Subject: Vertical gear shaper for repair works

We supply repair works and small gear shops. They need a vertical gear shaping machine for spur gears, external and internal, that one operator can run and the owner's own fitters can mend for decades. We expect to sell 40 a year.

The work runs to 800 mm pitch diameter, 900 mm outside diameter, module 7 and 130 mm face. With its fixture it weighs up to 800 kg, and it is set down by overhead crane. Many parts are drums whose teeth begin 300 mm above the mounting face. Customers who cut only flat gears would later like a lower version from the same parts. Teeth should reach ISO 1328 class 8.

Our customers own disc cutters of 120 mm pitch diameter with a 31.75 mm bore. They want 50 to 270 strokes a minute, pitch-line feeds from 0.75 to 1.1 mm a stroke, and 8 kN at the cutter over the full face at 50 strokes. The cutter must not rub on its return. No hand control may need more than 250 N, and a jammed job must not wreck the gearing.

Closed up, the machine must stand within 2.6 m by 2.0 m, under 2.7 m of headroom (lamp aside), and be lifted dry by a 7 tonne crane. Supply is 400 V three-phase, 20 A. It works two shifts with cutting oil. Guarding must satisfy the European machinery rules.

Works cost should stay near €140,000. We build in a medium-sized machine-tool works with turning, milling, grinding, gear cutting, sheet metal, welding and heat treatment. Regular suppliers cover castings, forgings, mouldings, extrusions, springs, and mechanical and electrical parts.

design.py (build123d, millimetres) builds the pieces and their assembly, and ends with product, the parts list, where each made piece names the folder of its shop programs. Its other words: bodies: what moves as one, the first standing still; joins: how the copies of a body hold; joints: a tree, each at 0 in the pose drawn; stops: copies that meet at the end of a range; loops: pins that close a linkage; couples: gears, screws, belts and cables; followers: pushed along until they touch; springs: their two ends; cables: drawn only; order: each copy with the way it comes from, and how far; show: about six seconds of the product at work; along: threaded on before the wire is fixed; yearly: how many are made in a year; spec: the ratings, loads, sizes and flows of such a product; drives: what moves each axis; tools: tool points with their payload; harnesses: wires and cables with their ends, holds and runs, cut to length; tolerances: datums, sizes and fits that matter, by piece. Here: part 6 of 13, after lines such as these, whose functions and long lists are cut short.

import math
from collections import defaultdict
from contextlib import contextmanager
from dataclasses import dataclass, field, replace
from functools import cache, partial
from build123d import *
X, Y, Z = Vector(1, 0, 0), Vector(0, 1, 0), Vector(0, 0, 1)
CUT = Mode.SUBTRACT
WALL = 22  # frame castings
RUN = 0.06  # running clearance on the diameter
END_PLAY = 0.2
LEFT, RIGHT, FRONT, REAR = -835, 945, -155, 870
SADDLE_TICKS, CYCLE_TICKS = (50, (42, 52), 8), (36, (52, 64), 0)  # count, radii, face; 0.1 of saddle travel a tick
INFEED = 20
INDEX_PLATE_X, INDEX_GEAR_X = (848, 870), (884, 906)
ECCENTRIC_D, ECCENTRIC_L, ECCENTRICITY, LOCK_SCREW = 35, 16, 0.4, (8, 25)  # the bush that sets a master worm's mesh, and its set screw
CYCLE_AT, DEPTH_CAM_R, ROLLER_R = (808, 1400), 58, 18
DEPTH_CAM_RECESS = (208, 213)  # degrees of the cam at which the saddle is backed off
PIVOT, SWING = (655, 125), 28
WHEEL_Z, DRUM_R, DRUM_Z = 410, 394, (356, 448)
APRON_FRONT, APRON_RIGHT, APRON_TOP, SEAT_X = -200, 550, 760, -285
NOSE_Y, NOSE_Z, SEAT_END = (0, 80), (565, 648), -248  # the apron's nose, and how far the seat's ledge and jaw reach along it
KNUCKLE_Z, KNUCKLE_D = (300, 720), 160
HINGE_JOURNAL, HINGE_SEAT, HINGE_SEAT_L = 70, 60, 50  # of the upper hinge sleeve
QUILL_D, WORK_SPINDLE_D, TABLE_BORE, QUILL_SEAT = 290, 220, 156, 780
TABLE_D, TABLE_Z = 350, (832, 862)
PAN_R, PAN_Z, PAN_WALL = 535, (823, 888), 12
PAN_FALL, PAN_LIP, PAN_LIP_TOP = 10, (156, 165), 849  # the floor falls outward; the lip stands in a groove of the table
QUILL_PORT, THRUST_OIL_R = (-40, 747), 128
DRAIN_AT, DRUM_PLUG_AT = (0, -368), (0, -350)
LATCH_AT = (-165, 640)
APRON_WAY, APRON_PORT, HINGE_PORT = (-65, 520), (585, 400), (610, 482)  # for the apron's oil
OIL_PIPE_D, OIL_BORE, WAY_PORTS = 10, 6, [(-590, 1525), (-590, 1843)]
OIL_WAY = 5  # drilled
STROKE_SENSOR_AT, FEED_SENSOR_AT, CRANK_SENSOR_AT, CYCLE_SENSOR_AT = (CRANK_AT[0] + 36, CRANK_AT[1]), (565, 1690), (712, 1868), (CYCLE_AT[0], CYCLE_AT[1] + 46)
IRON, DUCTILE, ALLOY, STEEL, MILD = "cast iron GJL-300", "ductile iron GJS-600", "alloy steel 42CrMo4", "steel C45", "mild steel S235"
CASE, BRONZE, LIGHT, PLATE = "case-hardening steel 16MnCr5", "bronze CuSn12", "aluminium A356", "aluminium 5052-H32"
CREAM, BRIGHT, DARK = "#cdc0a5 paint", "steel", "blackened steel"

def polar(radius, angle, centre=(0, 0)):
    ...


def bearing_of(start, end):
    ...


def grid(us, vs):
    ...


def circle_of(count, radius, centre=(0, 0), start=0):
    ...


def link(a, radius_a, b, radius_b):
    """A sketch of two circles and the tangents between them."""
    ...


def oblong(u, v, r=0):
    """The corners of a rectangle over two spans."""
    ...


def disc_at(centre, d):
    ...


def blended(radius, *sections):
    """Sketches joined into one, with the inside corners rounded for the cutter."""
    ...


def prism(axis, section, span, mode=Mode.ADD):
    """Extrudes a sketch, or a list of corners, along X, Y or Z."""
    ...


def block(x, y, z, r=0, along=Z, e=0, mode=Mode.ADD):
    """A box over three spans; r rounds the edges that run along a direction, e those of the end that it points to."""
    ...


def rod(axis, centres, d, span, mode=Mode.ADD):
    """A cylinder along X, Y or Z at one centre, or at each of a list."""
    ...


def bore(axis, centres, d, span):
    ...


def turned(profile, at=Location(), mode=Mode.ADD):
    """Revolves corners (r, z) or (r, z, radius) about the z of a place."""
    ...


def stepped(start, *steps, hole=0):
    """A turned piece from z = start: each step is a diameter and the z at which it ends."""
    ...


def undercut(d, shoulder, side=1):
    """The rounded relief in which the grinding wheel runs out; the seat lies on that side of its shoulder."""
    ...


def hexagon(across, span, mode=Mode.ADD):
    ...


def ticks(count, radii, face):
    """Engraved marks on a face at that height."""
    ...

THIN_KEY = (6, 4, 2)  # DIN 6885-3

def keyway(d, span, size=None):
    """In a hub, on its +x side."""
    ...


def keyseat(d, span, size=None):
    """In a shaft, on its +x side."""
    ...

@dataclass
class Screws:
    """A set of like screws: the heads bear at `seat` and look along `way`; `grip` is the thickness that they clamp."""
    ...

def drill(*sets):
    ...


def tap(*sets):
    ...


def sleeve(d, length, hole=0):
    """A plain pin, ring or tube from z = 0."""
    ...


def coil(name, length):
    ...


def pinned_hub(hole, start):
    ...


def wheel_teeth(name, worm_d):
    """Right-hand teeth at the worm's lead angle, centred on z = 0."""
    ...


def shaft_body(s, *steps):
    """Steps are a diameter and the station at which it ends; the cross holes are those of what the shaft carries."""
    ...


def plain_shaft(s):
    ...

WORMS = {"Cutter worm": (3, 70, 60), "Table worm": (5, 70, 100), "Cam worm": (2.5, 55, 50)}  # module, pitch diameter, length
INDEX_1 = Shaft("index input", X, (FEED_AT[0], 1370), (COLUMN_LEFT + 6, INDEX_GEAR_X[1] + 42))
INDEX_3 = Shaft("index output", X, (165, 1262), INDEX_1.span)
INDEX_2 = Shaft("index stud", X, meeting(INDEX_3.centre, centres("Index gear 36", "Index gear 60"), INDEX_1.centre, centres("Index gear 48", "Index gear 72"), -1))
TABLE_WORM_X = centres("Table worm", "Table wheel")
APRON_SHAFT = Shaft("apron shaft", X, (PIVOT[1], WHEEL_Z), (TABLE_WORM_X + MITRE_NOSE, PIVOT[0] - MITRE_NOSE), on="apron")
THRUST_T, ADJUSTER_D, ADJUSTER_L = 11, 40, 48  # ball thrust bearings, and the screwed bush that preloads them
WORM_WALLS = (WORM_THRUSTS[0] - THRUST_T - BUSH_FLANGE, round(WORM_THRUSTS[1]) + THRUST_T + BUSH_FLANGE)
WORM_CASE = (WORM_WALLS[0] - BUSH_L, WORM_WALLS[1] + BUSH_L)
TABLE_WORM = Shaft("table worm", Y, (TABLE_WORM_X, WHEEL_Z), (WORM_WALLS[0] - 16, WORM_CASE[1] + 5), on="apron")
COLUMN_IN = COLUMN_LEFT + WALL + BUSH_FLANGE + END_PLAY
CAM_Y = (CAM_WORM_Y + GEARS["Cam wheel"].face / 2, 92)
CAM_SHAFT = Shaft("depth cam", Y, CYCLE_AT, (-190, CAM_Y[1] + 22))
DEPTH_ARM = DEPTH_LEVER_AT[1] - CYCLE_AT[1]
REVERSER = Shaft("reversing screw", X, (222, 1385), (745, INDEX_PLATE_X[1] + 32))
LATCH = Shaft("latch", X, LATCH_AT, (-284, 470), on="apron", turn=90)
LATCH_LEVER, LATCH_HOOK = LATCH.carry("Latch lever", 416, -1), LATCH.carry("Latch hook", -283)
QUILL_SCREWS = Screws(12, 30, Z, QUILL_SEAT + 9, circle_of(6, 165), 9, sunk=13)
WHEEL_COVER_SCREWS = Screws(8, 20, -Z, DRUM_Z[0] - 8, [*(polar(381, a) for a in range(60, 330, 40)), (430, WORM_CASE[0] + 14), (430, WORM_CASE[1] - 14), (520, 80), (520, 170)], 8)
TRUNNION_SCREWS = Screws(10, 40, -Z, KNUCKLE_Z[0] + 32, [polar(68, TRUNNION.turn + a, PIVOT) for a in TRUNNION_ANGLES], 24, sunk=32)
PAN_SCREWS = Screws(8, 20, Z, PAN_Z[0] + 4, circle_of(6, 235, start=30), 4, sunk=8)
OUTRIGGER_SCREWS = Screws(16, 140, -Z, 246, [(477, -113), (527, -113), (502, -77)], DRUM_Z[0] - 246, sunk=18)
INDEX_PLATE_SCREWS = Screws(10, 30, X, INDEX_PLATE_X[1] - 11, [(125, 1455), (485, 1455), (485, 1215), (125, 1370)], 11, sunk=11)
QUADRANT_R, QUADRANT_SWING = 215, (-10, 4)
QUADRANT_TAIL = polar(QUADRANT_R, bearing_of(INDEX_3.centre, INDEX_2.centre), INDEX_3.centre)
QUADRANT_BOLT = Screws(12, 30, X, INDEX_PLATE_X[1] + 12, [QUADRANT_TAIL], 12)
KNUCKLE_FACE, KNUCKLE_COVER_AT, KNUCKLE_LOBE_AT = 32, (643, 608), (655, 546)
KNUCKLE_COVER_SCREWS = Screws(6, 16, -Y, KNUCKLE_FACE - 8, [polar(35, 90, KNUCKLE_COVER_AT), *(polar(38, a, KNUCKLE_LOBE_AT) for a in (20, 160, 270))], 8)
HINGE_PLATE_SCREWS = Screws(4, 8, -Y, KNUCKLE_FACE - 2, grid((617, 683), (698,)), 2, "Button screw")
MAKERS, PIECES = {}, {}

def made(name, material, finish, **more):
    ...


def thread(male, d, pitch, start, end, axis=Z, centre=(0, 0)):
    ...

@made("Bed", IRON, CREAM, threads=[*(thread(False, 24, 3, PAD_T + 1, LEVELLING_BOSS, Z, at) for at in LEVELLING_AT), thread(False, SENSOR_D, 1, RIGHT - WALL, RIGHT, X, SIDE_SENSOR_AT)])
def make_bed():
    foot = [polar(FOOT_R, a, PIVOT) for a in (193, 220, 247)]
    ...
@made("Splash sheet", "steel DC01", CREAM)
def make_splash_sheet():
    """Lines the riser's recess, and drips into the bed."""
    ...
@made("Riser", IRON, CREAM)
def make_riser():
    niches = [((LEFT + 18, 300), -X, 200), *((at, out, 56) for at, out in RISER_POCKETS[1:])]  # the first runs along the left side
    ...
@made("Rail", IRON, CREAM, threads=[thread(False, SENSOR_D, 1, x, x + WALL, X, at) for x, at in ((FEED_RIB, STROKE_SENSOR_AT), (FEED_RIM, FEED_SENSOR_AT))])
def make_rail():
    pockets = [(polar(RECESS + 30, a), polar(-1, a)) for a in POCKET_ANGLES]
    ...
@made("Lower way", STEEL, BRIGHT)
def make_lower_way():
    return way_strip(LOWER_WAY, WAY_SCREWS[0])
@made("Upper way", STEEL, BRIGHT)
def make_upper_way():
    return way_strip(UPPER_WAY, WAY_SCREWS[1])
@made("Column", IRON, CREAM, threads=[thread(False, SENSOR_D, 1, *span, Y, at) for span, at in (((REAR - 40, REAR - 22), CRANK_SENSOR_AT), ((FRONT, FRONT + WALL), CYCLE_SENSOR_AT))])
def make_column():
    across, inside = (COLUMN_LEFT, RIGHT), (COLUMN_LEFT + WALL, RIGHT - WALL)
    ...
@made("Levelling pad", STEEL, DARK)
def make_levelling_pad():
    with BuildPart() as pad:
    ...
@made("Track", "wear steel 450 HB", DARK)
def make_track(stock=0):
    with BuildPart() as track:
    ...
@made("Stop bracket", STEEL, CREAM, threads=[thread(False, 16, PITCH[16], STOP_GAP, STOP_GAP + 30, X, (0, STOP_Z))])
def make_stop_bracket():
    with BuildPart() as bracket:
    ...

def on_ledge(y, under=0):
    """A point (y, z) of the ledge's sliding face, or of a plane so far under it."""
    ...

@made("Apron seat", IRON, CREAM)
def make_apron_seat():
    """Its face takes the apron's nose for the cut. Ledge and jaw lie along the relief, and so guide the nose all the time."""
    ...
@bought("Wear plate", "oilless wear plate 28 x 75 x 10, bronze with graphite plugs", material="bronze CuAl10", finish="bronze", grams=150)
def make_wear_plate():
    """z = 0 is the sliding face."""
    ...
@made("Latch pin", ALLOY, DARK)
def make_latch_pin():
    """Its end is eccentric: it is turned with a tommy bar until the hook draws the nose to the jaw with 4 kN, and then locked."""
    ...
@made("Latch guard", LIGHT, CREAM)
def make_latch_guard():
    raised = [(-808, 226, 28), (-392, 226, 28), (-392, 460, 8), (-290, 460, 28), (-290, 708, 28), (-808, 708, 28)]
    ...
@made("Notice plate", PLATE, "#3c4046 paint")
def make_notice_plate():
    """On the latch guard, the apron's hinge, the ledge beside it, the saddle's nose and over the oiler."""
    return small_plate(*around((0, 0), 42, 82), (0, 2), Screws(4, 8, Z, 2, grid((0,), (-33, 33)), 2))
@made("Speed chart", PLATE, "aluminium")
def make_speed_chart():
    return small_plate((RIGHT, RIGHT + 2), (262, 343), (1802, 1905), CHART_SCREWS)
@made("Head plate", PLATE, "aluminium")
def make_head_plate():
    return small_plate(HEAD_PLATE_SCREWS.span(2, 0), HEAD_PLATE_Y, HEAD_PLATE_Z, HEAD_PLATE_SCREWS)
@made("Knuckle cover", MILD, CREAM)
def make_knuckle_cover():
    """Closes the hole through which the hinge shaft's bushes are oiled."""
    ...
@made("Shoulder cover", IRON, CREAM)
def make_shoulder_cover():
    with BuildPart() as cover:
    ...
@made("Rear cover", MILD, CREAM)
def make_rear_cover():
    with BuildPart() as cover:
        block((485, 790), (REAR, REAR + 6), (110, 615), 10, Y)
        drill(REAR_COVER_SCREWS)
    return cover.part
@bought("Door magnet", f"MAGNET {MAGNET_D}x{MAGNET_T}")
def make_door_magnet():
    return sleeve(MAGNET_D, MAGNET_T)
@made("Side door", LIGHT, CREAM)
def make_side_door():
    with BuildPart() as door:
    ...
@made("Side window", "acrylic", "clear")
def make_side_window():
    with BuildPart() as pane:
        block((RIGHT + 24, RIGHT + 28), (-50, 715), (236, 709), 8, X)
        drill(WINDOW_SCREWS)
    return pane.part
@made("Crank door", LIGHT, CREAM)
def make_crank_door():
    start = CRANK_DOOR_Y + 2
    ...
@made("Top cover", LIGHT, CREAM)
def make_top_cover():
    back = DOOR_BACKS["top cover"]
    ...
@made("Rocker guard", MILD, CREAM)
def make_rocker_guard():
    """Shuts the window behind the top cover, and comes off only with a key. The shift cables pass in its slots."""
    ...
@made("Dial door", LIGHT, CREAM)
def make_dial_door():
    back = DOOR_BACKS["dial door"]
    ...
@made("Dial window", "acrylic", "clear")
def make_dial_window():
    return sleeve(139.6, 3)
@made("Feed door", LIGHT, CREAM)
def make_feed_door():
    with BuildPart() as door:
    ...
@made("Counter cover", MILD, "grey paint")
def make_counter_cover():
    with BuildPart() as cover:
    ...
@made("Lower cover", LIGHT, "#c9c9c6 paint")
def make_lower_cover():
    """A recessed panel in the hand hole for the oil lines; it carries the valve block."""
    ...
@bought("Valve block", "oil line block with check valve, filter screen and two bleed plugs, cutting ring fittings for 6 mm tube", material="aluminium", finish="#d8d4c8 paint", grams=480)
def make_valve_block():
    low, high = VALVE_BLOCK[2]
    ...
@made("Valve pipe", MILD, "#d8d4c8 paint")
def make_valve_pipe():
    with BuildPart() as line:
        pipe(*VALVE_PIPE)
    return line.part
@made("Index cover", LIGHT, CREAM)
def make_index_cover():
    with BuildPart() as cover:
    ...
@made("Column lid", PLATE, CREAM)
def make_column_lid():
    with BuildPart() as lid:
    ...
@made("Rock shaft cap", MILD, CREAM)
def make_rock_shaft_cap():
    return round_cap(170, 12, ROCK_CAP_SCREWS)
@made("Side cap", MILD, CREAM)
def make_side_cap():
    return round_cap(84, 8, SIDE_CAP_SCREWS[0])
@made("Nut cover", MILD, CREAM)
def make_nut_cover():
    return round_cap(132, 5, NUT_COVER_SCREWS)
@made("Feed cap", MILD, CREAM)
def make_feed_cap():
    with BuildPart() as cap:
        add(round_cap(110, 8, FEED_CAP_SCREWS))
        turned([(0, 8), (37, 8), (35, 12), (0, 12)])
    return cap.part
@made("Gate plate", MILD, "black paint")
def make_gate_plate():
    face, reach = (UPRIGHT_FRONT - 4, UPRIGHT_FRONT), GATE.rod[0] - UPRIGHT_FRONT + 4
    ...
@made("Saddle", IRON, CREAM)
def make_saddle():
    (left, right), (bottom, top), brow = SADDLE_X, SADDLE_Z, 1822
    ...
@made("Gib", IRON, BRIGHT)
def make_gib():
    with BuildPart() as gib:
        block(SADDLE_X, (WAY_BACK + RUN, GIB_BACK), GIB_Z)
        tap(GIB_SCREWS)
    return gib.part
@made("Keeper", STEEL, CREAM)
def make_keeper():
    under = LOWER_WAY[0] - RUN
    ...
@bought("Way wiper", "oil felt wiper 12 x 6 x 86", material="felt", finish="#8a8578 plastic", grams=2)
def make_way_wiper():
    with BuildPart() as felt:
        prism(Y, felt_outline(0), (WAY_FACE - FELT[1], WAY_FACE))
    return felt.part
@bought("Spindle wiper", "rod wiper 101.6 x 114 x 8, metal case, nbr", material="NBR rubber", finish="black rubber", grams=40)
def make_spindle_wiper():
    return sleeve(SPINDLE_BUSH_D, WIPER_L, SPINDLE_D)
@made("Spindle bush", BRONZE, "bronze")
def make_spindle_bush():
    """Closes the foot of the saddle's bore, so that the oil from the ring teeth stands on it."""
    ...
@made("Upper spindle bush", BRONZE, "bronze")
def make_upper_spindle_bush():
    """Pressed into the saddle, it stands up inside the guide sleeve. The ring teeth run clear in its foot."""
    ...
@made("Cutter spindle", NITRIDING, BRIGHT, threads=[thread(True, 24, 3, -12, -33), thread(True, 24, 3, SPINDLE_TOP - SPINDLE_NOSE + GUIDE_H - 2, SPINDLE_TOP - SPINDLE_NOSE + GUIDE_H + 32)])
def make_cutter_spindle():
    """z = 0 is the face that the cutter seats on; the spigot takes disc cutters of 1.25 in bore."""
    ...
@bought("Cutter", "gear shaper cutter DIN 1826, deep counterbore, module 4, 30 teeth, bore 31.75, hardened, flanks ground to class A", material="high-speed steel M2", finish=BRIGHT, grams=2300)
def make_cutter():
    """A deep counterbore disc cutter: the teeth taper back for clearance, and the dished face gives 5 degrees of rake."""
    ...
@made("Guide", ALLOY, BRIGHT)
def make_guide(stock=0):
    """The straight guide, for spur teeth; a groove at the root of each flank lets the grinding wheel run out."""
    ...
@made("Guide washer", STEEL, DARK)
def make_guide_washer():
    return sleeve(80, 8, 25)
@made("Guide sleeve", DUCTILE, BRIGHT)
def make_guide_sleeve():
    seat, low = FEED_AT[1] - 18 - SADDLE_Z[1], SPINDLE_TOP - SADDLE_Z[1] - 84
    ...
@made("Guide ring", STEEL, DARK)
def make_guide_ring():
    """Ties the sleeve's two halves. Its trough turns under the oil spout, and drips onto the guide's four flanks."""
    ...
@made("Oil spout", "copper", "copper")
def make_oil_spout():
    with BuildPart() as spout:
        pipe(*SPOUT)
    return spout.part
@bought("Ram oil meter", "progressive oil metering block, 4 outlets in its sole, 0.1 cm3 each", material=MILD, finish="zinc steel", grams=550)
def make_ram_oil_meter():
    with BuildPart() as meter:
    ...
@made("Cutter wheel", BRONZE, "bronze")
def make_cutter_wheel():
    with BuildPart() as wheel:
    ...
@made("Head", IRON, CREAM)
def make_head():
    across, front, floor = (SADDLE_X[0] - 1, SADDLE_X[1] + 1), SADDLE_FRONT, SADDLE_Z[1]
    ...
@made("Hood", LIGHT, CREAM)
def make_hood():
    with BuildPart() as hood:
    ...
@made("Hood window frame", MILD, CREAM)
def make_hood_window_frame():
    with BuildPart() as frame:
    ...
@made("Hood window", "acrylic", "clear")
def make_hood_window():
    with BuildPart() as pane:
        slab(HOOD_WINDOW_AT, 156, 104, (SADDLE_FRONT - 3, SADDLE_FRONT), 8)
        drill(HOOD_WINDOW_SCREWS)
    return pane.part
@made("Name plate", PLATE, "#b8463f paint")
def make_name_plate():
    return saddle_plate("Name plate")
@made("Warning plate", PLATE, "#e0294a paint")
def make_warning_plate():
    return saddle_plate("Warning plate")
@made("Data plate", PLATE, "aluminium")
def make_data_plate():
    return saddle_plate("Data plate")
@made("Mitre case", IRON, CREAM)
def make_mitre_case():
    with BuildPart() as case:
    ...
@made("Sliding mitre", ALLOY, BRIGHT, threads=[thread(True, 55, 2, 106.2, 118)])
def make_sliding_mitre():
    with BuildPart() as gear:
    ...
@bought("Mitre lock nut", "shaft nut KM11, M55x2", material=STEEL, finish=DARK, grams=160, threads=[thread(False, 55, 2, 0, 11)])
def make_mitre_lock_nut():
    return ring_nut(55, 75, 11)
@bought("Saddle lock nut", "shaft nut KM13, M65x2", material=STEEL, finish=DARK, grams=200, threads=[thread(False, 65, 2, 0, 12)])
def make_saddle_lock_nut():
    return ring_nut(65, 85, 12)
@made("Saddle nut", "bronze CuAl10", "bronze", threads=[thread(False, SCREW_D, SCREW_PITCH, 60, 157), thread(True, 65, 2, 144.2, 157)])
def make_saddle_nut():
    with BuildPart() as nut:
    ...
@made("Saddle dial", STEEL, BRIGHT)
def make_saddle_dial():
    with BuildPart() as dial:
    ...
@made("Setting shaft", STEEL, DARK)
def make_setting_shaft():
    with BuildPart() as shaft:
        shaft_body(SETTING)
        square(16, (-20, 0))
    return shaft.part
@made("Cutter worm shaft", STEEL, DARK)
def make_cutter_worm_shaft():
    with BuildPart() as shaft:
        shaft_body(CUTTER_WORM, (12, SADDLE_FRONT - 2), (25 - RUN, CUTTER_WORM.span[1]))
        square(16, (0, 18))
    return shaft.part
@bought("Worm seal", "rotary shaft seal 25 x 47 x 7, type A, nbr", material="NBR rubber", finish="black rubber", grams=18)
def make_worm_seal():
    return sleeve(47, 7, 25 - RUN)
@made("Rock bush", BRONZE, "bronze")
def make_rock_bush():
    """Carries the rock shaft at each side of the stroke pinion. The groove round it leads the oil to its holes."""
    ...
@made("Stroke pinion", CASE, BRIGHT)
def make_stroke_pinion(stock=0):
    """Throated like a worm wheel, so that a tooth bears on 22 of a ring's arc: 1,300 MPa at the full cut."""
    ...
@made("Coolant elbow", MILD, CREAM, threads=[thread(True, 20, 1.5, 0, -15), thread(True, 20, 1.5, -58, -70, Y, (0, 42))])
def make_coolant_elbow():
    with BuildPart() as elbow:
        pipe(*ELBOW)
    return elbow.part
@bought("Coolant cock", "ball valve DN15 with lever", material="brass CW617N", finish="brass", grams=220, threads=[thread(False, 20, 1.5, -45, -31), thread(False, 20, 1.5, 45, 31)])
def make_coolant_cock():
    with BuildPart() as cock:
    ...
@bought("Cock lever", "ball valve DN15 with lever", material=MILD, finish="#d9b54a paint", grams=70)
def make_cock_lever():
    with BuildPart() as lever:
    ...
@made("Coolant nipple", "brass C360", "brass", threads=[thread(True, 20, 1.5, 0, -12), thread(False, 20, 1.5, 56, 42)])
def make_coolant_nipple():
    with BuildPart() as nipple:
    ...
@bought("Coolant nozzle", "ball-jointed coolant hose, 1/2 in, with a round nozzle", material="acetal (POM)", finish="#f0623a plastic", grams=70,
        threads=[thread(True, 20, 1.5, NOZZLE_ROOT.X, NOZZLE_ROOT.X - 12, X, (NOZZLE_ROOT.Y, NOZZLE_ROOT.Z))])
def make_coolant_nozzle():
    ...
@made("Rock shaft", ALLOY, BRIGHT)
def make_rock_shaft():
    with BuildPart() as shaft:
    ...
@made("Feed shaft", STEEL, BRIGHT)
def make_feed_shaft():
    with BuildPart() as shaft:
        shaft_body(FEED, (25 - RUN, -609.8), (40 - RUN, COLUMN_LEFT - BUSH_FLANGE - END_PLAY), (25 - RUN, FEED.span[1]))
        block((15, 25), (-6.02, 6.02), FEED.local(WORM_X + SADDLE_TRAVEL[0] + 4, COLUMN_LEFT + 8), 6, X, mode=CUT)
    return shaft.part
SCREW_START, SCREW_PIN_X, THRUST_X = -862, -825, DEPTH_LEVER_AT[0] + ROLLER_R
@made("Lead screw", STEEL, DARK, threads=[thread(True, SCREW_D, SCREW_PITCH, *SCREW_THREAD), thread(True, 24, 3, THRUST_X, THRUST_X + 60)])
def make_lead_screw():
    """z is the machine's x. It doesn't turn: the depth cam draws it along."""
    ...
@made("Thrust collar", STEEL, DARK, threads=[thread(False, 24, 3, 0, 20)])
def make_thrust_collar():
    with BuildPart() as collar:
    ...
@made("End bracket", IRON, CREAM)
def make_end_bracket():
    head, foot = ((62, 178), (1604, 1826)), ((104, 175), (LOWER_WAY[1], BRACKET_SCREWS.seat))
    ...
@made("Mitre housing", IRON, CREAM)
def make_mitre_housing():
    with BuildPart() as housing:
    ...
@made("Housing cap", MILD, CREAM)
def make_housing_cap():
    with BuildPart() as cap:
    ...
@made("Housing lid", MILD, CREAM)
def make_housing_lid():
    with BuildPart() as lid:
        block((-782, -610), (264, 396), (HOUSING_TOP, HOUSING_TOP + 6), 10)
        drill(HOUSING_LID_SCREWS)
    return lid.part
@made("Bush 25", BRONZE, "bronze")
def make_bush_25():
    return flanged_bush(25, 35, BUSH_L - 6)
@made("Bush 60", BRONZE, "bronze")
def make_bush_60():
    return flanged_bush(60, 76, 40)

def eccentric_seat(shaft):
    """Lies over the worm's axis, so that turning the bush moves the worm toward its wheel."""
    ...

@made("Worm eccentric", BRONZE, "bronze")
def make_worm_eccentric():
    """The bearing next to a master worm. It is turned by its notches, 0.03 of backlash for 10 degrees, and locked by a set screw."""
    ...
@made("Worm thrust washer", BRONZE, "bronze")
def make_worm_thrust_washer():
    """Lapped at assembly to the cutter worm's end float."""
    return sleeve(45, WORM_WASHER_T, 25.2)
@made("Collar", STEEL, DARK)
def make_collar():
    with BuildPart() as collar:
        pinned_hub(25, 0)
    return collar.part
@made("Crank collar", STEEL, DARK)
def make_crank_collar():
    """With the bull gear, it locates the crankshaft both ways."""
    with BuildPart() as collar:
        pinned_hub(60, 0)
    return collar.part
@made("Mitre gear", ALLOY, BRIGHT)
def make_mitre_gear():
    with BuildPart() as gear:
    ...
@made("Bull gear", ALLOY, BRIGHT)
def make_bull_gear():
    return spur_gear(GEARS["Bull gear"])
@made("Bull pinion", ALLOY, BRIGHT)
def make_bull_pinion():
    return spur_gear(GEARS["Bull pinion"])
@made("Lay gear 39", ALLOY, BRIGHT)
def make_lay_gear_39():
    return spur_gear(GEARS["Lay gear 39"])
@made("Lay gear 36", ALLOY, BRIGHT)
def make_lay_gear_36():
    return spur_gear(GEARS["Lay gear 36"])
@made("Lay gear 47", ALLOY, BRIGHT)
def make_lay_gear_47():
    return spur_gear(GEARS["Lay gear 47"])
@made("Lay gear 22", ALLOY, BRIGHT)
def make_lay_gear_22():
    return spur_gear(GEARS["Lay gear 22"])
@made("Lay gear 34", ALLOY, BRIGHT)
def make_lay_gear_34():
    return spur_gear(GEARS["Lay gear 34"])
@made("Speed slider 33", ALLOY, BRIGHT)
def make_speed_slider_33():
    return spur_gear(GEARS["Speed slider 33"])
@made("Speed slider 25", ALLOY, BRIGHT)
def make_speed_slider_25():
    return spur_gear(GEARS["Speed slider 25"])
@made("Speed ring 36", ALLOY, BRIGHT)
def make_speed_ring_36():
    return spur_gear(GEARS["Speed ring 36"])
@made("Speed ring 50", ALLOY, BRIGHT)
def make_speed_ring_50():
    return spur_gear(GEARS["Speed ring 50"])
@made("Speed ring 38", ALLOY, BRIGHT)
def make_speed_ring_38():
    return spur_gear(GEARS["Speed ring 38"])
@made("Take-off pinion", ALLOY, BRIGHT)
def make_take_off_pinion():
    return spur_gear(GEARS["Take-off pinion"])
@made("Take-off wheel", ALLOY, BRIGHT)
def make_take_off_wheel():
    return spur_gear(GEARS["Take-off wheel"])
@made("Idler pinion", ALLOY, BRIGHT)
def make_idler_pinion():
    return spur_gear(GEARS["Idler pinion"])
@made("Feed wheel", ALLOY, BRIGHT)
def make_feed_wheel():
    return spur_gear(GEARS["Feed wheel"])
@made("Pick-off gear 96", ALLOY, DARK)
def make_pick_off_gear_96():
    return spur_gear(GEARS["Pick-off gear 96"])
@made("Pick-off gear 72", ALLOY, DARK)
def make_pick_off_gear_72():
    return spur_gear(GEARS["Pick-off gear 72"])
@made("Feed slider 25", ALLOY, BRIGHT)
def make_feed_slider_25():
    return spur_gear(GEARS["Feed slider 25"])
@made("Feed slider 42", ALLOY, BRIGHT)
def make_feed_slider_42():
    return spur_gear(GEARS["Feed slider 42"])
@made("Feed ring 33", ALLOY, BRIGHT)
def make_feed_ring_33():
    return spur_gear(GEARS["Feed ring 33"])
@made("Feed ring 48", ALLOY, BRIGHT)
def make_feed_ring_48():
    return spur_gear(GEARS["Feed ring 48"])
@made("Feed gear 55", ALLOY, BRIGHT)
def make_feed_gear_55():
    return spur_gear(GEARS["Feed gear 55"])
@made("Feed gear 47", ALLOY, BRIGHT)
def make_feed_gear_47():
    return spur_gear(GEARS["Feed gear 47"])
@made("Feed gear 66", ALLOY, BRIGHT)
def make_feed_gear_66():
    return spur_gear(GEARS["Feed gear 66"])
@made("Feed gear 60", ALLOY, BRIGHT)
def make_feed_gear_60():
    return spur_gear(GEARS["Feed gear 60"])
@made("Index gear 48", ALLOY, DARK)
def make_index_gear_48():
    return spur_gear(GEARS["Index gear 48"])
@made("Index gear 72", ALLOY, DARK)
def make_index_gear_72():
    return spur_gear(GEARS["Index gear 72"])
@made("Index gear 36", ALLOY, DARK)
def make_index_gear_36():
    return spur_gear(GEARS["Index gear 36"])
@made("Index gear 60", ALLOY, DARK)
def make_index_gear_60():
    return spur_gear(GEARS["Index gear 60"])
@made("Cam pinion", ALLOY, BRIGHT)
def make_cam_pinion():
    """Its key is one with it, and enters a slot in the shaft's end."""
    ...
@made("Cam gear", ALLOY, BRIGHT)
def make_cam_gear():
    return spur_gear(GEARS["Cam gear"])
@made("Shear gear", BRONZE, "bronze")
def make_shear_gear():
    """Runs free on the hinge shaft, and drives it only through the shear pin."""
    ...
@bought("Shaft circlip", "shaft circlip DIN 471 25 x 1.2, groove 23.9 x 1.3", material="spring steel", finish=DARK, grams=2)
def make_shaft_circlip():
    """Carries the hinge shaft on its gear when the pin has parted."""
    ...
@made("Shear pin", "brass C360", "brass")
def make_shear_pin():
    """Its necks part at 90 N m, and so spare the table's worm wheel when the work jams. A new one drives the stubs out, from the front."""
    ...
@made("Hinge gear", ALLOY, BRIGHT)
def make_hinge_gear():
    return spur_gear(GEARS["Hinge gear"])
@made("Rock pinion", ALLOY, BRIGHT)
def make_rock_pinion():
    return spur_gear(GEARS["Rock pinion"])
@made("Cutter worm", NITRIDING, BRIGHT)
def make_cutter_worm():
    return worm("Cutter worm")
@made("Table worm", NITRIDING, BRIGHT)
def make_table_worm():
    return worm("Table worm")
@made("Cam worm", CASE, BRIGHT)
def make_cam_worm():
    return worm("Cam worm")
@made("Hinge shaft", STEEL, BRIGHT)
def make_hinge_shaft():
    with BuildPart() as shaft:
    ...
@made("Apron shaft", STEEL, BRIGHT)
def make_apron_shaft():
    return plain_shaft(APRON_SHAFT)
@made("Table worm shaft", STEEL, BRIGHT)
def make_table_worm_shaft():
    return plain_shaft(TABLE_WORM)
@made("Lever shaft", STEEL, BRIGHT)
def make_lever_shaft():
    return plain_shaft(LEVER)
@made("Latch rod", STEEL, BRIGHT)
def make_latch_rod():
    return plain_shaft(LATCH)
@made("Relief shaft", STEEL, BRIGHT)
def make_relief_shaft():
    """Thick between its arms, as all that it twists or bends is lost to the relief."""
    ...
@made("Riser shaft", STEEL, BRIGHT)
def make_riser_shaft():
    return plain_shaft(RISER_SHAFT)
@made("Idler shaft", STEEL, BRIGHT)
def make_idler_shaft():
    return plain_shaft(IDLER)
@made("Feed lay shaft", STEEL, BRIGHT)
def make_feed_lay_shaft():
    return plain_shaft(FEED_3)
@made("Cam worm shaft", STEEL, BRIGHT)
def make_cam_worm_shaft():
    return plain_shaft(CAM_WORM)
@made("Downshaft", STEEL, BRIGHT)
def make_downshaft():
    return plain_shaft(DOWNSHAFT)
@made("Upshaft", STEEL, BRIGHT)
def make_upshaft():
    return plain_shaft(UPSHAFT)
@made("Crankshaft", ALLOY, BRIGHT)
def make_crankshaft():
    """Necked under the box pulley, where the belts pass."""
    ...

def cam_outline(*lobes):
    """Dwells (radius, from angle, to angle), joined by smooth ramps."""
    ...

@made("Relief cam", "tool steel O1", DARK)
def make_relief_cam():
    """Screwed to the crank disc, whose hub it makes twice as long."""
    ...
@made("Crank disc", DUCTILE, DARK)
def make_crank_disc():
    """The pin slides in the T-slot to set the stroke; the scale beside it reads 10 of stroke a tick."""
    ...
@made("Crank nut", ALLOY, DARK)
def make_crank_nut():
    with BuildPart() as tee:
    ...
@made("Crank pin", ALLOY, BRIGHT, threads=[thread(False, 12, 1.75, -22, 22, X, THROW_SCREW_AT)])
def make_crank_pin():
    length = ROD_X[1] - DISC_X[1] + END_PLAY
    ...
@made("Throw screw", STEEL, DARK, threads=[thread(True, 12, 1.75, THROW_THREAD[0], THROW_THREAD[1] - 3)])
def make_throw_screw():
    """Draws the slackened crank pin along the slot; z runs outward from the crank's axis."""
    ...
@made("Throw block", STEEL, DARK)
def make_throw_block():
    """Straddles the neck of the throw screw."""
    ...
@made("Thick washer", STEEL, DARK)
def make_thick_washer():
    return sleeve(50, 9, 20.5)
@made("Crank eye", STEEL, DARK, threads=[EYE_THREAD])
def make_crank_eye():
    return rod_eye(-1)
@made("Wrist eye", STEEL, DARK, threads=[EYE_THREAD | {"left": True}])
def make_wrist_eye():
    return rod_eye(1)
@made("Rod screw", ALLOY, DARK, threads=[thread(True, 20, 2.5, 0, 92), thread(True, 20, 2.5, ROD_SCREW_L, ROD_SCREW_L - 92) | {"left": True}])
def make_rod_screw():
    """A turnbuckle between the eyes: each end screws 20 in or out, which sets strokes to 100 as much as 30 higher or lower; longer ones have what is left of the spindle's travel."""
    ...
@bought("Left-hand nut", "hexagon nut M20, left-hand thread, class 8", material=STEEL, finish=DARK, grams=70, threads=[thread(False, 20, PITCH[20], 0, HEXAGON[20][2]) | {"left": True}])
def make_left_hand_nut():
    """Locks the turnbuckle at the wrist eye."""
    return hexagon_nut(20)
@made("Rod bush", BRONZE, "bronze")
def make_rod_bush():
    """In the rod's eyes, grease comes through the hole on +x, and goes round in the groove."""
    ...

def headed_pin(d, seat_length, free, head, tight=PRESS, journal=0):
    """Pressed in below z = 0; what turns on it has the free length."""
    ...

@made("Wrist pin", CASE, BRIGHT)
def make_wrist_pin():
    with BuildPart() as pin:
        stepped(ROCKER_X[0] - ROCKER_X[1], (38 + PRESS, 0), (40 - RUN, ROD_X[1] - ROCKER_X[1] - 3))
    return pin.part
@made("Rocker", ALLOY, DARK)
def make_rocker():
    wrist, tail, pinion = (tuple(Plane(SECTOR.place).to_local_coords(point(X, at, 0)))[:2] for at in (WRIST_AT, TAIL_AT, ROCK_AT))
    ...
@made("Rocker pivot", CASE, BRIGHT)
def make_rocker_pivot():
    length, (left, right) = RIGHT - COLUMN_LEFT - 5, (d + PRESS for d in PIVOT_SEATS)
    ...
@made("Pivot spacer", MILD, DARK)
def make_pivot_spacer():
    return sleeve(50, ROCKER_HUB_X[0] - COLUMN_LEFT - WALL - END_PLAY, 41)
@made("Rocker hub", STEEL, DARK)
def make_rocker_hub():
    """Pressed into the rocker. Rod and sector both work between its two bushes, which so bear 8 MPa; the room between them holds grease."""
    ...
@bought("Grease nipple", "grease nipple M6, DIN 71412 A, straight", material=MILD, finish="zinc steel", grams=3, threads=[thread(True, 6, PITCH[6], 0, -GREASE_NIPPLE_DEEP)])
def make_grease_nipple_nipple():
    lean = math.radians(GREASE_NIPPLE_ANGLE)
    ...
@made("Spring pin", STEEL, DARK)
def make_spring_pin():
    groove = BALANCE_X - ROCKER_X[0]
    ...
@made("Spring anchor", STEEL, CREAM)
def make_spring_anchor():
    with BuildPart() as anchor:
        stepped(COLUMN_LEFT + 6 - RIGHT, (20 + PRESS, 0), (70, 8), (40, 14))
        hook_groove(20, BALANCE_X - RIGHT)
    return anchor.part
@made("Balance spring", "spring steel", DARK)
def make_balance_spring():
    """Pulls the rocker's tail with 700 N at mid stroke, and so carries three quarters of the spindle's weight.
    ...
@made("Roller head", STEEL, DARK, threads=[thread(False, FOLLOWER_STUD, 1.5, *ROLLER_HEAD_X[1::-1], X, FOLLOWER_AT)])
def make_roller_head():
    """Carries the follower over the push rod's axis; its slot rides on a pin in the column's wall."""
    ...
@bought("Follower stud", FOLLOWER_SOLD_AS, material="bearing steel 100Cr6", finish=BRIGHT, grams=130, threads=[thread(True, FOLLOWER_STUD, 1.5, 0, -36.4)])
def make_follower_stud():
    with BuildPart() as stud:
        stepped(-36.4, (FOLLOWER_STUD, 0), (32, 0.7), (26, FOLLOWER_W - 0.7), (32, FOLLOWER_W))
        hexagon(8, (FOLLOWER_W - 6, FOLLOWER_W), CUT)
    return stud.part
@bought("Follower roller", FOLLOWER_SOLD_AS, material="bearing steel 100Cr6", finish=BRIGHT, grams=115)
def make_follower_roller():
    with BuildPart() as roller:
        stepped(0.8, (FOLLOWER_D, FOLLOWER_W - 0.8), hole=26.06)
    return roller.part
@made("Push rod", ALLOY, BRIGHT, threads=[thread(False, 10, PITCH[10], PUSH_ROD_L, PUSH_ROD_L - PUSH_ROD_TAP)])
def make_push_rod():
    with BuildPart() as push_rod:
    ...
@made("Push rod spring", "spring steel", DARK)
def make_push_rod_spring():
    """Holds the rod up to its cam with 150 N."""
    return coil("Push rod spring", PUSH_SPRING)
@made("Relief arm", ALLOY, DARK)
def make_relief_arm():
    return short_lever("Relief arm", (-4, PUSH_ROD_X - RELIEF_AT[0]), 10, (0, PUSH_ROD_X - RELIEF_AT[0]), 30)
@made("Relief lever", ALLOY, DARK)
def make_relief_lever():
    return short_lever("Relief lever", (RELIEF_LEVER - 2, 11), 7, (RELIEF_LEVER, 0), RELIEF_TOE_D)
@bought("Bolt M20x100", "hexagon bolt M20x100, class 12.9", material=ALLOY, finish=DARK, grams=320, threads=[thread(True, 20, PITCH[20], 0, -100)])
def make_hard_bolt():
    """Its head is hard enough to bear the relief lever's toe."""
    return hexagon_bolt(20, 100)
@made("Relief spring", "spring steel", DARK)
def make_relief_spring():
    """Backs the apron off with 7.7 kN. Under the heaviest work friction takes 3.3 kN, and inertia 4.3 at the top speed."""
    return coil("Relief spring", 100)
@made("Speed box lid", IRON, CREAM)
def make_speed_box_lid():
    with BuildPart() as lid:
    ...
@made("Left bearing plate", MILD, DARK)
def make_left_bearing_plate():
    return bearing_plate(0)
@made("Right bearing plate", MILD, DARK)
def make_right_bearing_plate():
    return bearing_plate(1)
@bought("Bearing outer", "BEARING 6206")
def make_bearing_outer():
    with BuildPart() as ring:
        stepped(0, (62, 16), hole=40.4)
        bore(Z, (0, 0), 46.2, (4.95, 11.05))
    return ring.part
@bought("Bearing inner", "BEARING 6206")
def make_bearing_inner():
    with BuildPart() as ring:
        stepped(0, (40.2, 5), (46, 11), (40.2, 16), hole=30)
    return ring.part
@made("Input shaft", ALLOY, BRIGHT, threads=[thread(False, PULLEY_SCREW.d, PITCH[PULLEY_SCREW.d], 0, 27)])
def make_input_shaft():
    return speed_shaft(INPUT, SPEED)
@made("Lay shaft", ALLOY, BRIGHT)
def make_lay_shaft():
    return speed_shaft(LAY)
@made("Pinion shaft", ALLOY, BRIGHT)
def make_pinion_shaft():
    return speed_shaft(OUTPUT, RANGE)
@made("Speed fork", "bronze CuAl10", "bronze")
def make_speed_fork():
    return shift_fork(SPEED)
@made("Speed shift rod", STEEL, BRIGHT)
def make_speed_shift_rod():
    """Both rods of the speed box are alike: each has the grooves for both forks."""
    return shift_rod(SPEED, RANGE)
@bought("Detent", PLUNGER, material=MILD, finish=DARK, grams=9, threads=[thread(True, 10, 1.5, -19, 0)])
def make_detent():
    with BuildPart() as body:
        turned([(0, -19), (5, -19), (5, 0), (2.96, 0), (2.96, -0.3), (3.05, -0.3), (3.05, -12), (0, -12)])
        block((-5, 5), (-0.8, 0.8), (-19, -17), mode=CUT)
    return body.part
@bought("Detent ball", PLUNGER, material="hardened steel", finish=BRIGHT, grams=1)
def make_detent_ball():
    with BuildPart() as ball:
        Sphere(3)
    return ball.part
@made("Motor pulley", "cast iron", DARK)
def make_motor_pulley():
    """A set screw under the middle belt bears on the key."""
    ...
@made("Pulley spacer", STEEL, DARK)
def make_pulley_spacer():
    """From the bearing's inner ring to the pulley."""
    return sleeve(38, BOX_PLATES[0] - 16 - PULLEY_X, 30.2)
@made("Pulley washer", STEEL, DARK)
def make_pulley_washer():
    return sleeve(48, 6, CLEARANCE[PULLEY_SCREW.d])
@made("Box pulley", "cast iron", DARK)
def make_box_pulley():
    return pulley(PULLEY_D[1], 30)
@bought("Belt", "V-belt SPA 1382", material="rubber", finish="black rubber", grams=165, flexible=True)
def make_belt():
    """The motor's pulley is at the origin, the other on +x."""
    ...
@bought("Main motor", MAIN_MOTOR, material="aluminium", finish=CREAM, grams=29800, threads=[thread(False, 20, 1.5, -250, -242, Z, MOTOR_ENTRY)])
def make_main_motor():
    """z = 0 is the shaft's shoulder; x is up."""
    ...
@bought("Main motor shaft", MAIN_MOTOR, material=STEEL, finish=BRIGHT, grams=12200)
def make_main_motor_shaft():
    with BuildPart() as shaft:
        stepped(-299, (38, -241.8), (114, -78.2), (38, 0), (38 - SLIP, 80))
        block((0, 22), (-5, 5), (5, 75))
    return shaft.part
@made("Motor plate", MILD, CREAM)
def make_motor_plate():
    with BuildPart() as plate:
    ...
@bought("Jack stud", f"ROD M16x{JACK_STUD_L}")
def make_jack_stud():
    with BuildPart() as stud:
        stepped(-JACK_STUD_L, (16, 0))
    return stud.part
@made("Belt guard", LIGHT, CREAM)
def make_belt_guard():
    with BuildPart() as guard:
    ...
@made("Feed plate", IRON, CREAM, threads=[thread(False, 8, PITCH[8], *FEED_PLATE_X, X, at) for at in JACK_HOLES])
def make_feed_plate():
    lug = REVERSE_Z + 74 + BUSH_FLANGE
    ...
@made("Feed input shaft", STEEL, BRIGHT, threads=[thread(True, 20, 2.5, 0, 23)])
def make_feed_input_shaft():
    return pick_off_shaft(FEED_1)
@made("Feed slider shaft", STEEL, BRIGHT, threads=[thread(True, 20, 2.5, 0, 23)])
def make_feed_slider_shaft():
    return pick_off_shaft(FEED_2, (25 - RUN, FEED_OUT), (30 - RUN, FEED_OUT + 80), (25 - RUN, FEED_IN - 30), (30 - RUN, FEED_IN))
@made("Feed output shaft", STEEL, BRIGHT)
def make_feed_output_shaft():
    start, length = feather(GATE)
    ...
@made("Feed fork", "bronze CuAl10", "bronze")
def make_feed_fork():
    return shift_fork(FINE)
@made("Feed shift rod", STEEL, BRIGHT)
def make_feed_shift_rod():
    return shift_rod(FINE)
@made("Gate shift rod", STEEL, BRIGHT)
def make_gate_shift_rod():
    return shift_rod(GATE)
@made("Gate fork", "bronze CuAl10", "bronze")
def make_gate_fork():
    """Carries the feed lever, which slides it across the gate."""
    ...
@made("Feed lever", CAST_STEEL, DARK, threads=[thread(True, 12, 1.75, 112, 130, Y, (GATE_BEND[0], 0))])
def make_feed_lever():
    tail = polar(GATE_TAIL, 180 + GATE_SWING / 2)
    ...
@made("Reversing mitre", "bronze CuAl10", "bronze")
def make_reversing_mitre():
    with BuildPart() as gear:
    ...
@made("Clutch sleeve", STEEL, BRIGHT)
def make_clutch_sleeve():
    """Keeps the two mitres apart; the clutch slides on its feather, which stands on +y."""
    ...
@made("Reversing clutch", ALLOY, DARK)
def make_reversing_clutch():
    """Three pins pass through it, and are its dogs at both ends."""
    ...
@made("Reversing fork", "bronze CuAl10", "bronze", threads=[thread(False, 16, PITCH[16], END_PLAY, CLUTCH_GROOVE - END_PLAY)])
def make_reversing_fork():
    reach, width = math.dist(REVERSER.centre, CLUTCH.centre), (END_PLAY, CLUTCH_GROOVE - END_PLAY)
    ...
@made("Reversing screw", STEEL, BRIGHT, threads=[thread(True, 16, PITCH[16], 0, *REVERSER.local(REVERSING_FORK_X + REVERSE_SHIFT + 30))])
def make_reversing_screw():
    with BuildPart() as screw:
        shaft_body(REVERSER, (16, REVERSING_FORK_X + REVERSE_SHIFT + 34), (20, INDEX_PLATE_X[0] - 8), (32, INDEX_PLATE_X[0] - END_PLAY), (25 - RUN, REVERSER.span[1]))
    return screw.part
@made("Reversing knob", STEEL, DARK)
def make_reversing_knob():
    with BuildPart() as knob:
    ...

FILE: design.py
@made("Index plate", IRON, CREAM)
def make_index_plate():
    with BuildPart() as plate:
        block(INDEX_PLATE_X, (104, 508), (1197, 1473), 14, X)
        bore(X, [INDEX_1.centre, INDEX_3.centre], 35, INDEX_PLATE_X)
        bore(X, REVERSER.centre, 25, INDEX_PLATE_X)
        drill(INDEX_PLATE_SCREWS)
        tap(QUADRANT_BOLT)
    return plate.part


def index_shaft(s):
    with BuildPart() as shaft:
        shaft_body(s, (25 - RUN, INDEX_GEAR_X[0]), (20 - RUN, INDEX_GEAR_X[1] + 19), (20, s.span[1]))
        keyseat(20, s.local(INDEX_GEAR_X[0] + 3, INDEX_GEAR_X[0] + 39))
        if s is INDEX_3:
            keyseat(25, s.local(s.span[0] - 6, COLUMN_IN + 22), (6.04, 6, 3.5))
    return shaft.part


INDEX_THREAD = [thread(True, 20, 2.5, *INDEX_1.local(INDEX_GEAR_X[1] + 19, INDEX_1.span[1]))]


@made("Index input shaft", STEEL, BRIGHT, threads=INDEX_THREAD)
def make_index_input_shaft():
    return index_shaft(INDEX_1)


@made("Index output shaft", STEEL, BRIGHT, threads=INDEX_THREAD)
def make_index_output_shaft():
    return index_shaft(INDEX_3)


@made("Quadrant", STEEL, DARK)
def make_quadrant():
    """The stud's holes take second pairs of 72, 96, 120 or 144 teeth; swung about the output shaft, it meshes first pairs of 86 to 146."""
    bearing, (down, up) = bearing_of(INDEX_3.centre, INDEX_2.centre), QUADRANT_SWING
    holes = [polar(r, bearing, INDEX_3.centre) for r in (72, 96, 120, 144)]
    across = (INDEX_PLATE_X[1], INDEX_PLATE_X[1] + 12)
    arc = CenterArc(INDEX_3.centre, QUADRANT_R, bearing - up, up - down, mode=Mode.PRIVATE).edge()
    head, slot = (SlotArc(arc, width, mode=Mode.PRIVATE) for width in (40, 13))
    with BuildPart() as quadrant:
        prism(X, blended(10, link(INDEX_3.centre, 30, QUADRANT_TAIL, 18), head), across)
        bore(X, INDEX_3.centre, 25.5, across)
        bore(X, holes, 12, across)
        prism(X, slot, across, CUT)
    return quadrant.part

PIECES["Quadrant"]["threads"] = [thread(False, 12, 1.75, INDEX_PLATE_X[1] + 12, INDEX_PLATE_X[1], X, INDEX_2.centre)]


@made("Index stud", CASE, BRIGHT, threads=[thread(True, 12, 1.75, 0, -11)])
def make_index_stud():
    with BuildPart() as stud:
        stepped(-11, (12, 0), (14 - RUN, 44.2))
        hexagon(24, (44.2, 52))
        undercut(14 - RUN, 44.2, -1)
    return stud.part


@made("Stud sleeve", BRONZE, "bronze")
def make_stud_sleeve():
    """Couples the two gears on the stud by a thin key."""
    with BuildPart() as bush:
        stepped(END_PLAY, (30, 4), (20 - RUN / 2, 44), hole=14)
        keyseat(20, (6, 42), THIN_KEY)
    return bush.part


@made("Index spacer", STEEL, DARK)
def make_index_spacer():
    with BuildPart() as spacer:
        stepped(0, (34, 22), hole=20)
        keyway(20, (0, 22))
    return spacer.part


DEPTH_CAM_W, DEPTH_CAM_DOWEL = CAM_Y[1] - CAM_Y[0], (-25, 0)
DEPTH_CAM_SCREWS = Screws(8, 25, Z, DEPTH_CAM_W - 10, circle_of(3, 25), DEPTH_CAM_W - 10, sunk=10)


@made("Cam wheel", BRONZE, "bronze")
def make_cam_wheel():
    with BuildPart() as wheel:
        wheel_teeth("Cam wheel", WORMS["Cam worm"][1])
        pinned_hub(25, 12)
        bore(Z, DEPTH_CAM_DOWEL, 12, (-12, 5))
        tap(replace(DEPTH_CAM_SCREWS, way=-Z, seat=-12 - DEPTH_CAM_SCREWS.grip))
    return wheel.part


@made("Cam shaft", ALLOY, BRIGHT)
def make_cam_shaft():
    return plain_shaft(CAM_SHAFT)


@made("Depth cam", "tool steel O1", DARK)
def make_depth_cam():
    """For one cut: a rise over 60 degrees, a dwell for a turn of the work, and the drop. Screwed and dowelled to its wheel, between two bushes."""
    with BuildPart() as cam:
        prism(Z, cam_outline((DEPTH_CAM_R, -100, 148), (DEPTH_CAM_R - INFEED, *DEPTH_CAM_RECESS)), (0, DEPTH_CAM_W))
        Hole(12.5)
        bore(Z, DEPTH_CAM_DOWEL, 12, (0, DEPTH_CAM_W))
        drill(DEPTH_CAM_SCREWS)
    return cam.part


@made("Depth lever", ALLOY, DARK)
def make_depth_lever():
    with BuildPart() as lever:
        prism(Z, blended(8, *(s for end in (-DEPTH_ARM, DEPTH_ARM) for s in (link((0, 0), 38, (0.8 * end, 0), 11), disc_at((end, 0), 2 * ROLLER_R)))), (0, 15))
        bore(Z, (0, 0), 22, (0, 15))
        bore(Z, (-DEPTH_ARM, 0), 14, (0, 15))
    return lever.part


@made("Depth lever pin", CASE, BRIGHT)
def make_depth_lever_pin():
    return headed_pin(20, 35, 15 + 2 * END_PLAY, 32, tight=0.04)  # its seat is grey iron


@made("Cam roller", "tool steel O1", BRIGHT)
def make_cam_roller():
    return sleeve(2 * ROLLER_R, 18, 16)


@made("Cam roller pin", CASE, BRIGHT)
def make_cam_roller_pin():
    return headed_pin(14, 15, 18 + 2 * END_PLAY, 22)


@made("Return spring", "spring steel", DARK)
def make_return_spring():
    """Keeps the roller on the depth cam and backs the saddle off."""
    return coil("Return spring", RIGHT - WALL + 5 - THRUST_X - 20)


CYCLE_DOG = polar(math.dist(CYCLE_AT, CYCLE_SENSOR_AT), sum(DEPTH_CAM_RECESS) / 2 + 90)  # at the sensor when the roller, a quarter turn before it, is in the recess


@made("Cycle dial", STEEL, BRIGHT)
def make_cycle_dial():
    with BuildPart() as dial:
        turned([(12.5, -6), (26, -6), (29, -3), (29, 0), (38, 0), (38, -3), (44, -3), (44, 0), (72, 0), (72, 8), (12.5, 8)])
        ticks(*CYCLE_TICKS)
        bore(Z, CYCLE_DOG, 6, (3.5, 8))
        pinned_hub(25, 8)
    return dial.part


# Apron and table
APRON_LEFT = LATCH_HOOK.station + 40 + END_PLAY
APRON_WALLS = (TABLE_WORM_X + 79, PIVOT[0] - 79)  # faces that take the bushes' flanges
CARRIER_TOP = 790
TABLE_GROOVE = oblong((PAN_LIP[0] - 2, PAN_LIP[1] + 2), (TABLE_Z[0], PAN_LIP_TOP + 1.5))
THRUST_GROOVES = [oblong((THRUST_OIL_R - 4, THRUST_OIL_R + 4), (z - 1.5, z + 1.5)) for z in (0, 8)]


@made("Apron", IRON, CREAM, threads=[thread(False, ADJUSTER_D, 1.5, WORM_WALLS[1], WORM_CASE[1], Y, TABLE_WORM.centre)])
def make_apron():
    under, deck, between_seats = DRUM_Z[0], 470, (520, 730)
    with BuildPart() as apron:
        turned([(0, under), (DRUM_R, under), (DRUM_R, DRUM_Z[1], 18), (200, 458), (200, 740), (255, 775), (255, PAN_Z[0]), (215, PAN_Z[0]), (215, QUILL_SEAT), (0, QUILL_SEAT)])
        block((-50, APRON_RIGHT), (APRON_FRONT, 200), (deck - 5, APRON_TOP), 14, Z, 8)
        block((APRON_LEFT, -85), (APRON_FRONT + 5, 120), (497, APRON_TOP), 14)
        prism(X, [*map(on_ledge, NOSE_Y), (NOSE_Y[1], NOSE_Z[1]), (NOSE_Y[0], NOSE_Z[1])], (SEAT_X, -200))  # the nose, sloped like its ledge
        with BuildPart():  # the swell beside the latch lever
            block((255, 400), (APRON_FRONT - 16, APRON_FRONT + 5), (552, 698), 24, -Y, 12)
            prism(Z, [(245, APRON_FRONT + 5), (245, APRON_FRONT - 2), (340, APRON_FRONT - 17), (366, APRON_FRONT - 17), (366, APRON_FRONT + 5)], (540, 710), Mode.INTERSECT)
        prism(Z, [(530, 10), (640, 47), (PIVOT[0], 200), (530, 200)], (under, KNUCKLE_Z[1]))
        rod(Z, PIVOT, KNUCKLE_D, (under, KNUCKLE_Z[1]))
        block((318, 455), WORM_CASE, (under, deck + 10), 10)
        block((445, 540), (58, 192), (under, deck + 10))
        block((455, APRON_RIGHT), (-135, -55), (under, deck), 10)
        turned([(0, 0), (40, 0), (40, 18, 5), (30, 18), (30, 25, 4), (0, 25)], on_front((525, 368), -136))
        block((498, 538), (-140, -130), (under + 4, 394))
        block((604, 696), (KNUCKLE_FACE, 70), (674, KNUCKLE_Z[1]))
        rod(Z, DRAIN_AT, 44, (436, 468))
        prism(Y, link(KNUCKLE_COVER_AT, 47, KNUCKLE_LOBE_AT, 52), (KNUCKLE_FACE, 100))
        with BuildPart(mode=CUT):
            block((175, APRON_RIGHT - WALL), (APRON_FRONT + WALL, 178), (deck + WALL, APRON_TOP - WALL), 20)
            rod(Z, (0, 0), 344, (between_seats[0] + 6, between_seats[1] - 6))
            block((-28, 220), (APRON_FRONT + WALL, 178), between_seats, 20)
            block((APRON_LEFT + WALL, -100), (-135, 98), between_seats, 20)
            block((480, 612), (62, 176), (515, KNUCKLE_Z[1] - WALL), 20)
            block((240, 480), (170, 200), (530, 700), 30, Y)
            block((345, 490), (APRON_FRONT, -112), (515, 730), mode=CUT)
        block((366, 439), (APRON_FRONT - 20, -130), (538, 706), 6, Y, mode=CUT)
        turned([(0, under), (368, under), (368, 436), (155, 436), (155, 449), (QUILL_D / 2, 449), (QUILL_D / 2, PAN_Z[0]), (0, PAN_Z[0])], mode=CUT)
        block((TABLE_WORM_X - 54, TABLE_WORM_X + 54), WORM_WALLS, (under, WHEEL_Z + 54), 12, mode=CUT)
        block((TABLE_WORM_X, APRON_WALLS[0]), (PIVOT[1] - 54, PIVOT[1] + 54), (under, WHEEL_Z + 54), 12, mode=CUT)
        prism(Z, [(APRON_WALLS[1], 98), (598, 98), (598, 72), (PIVOT[0], 72), (PIVOT[0], 178), (598, 178), (598, 152), (APRON_WALLS[1], 152)], (under, WHEEL_Z + 54), CUT)
        bore(Z, PIVOT, 110, (under, WHEEL_Z + 79))
        bore(Z, PIVOT, 35, (under, KNUCKLE_Z[1]))
        bore(Z, PIVOT, HINGE_SEAT, (KNUCKLE_Z[1] - HINGE_SEAT_L, KNUCKLE_Z[1]))
        bore(X, APRON_SHAFT.centre, 35, (APRON_WALLS[0], PIVOT[0] + KNUCKLE_D))
        bore(Y, eccentric_seat(TABLE_WORM), ECCENTRIC_D, (WORM_WALLS[0] - 17, WORM_WALLS[0]))
        for d, end in ((LOCK_SCREW[0], WHEEL_Z), (10, WHEEL_Z - 42)):
            bore(Z, (TABLE_WORM_X, WORM_WALLS[0] - ECCENTRIC_L / 2), d, (under, end))
        bore(Y, TABLE_WORM.centre, ADJUSTER_D, (WORM_WALLS[1], WORM_CASE[1]))
        bore(X, LATCH_AT, 25, (APRON_LEFT, LATCH.span[1] + 3))
        rod(X, LATCH_AT, 45, (366, LATCH_LEVER.station - 45 - END_PLAY))
        bore(X, LATCH_AT, 25, (360, 380))
        bore(Z, DRAIN_AT, 28, (453, 468))
        bore(Y, [APRON_PORT, HINGE_PORT], OIL_BORE, (0, PIVOT[1]))
        bore(X, QUILL_PORT, OIL_WAY, (100, APRON_RIGHT))  # along the roof to the quill
        bore(Y, (0, QUILL_SEAT + 6), 10, (200, 260))  # drains the well round the quill
        bore(Y, KNUCKLE_COVER_AT, 30, (KNUCKLE_FACE, PIVOT[1]))
        bore(Y, [(314, 729), (240, 487), *grid((530,), (482, 608, 734))], 10, (APRON_FRONT, APRON_FRONT + 12))
        tap(QUILL_SCREWS, WHEEL_COVER_SCREWS, TRUNNION_SCREWS, PAN_SCREWS, OUTRIGGER_SCREWS, HINGE_PLATE_SCREWS, KNUCKLE_COVER_SCREWS)
    return apron.part


THRUST_BALL_BEARING_BORE = 25  # bore of the shaft washer
THRUST_BALL_BEARING_OD = 42  # outside diameter of the housing washer
THRUST_BALL_BEARING_H = 11  # height
THRUST_BALL_BEARING_HB = 26  # bore of the housing washer, clear of the shaft
THRUST_BALL_BEARING_R = 0.6  # smallest corner radius of the washers
THRUST_BALL_BEARING_BALL = 6.35  # ball diameter
THRUST_BALL_BEARING_N = 14  # balls


def thrust_ball_bearing_helper(bore, outside):
    with BuildPart() as washer:
        Cylinder(outside / 2, (THRUST_BALL_BEARING_H - 0.55 * THRUST_BALL_BEARING_BALL) / 2, align=(Align.CENTER, Align.CENTER, Align.MIN))
        Cylinder(bore / 2, THRUST_BALL_BEARING_H, mode=Mode.SUBTRACT)
        fillet(washer.edges().filter_by(GeomType.CIRCLE).group_by(Axis.Z)[0], THRUST_BALL_BEARING_R)
        with Locations((0, 0, THRUST_BALL_BEARING_H / 2 + 0.02 * THRUST_BALL_BEARING_BALL - 0.02)):
            Torus((THRUST_BALL_BEARING_BORE + THRUST_BALL_BEARING_OD) / 4, 0.52 * THRUST_BALL_BEARING_BALL, mode=Mode.SUBTRACT)  # the groove that the balls run in
    return washer.part


def make_thrust_ball_bearing_housing_washer():
    return thrust_ball_bearing_helper(THRUST_BALL_BEARING_HB, THRUST_BALL_BEARING_OD)
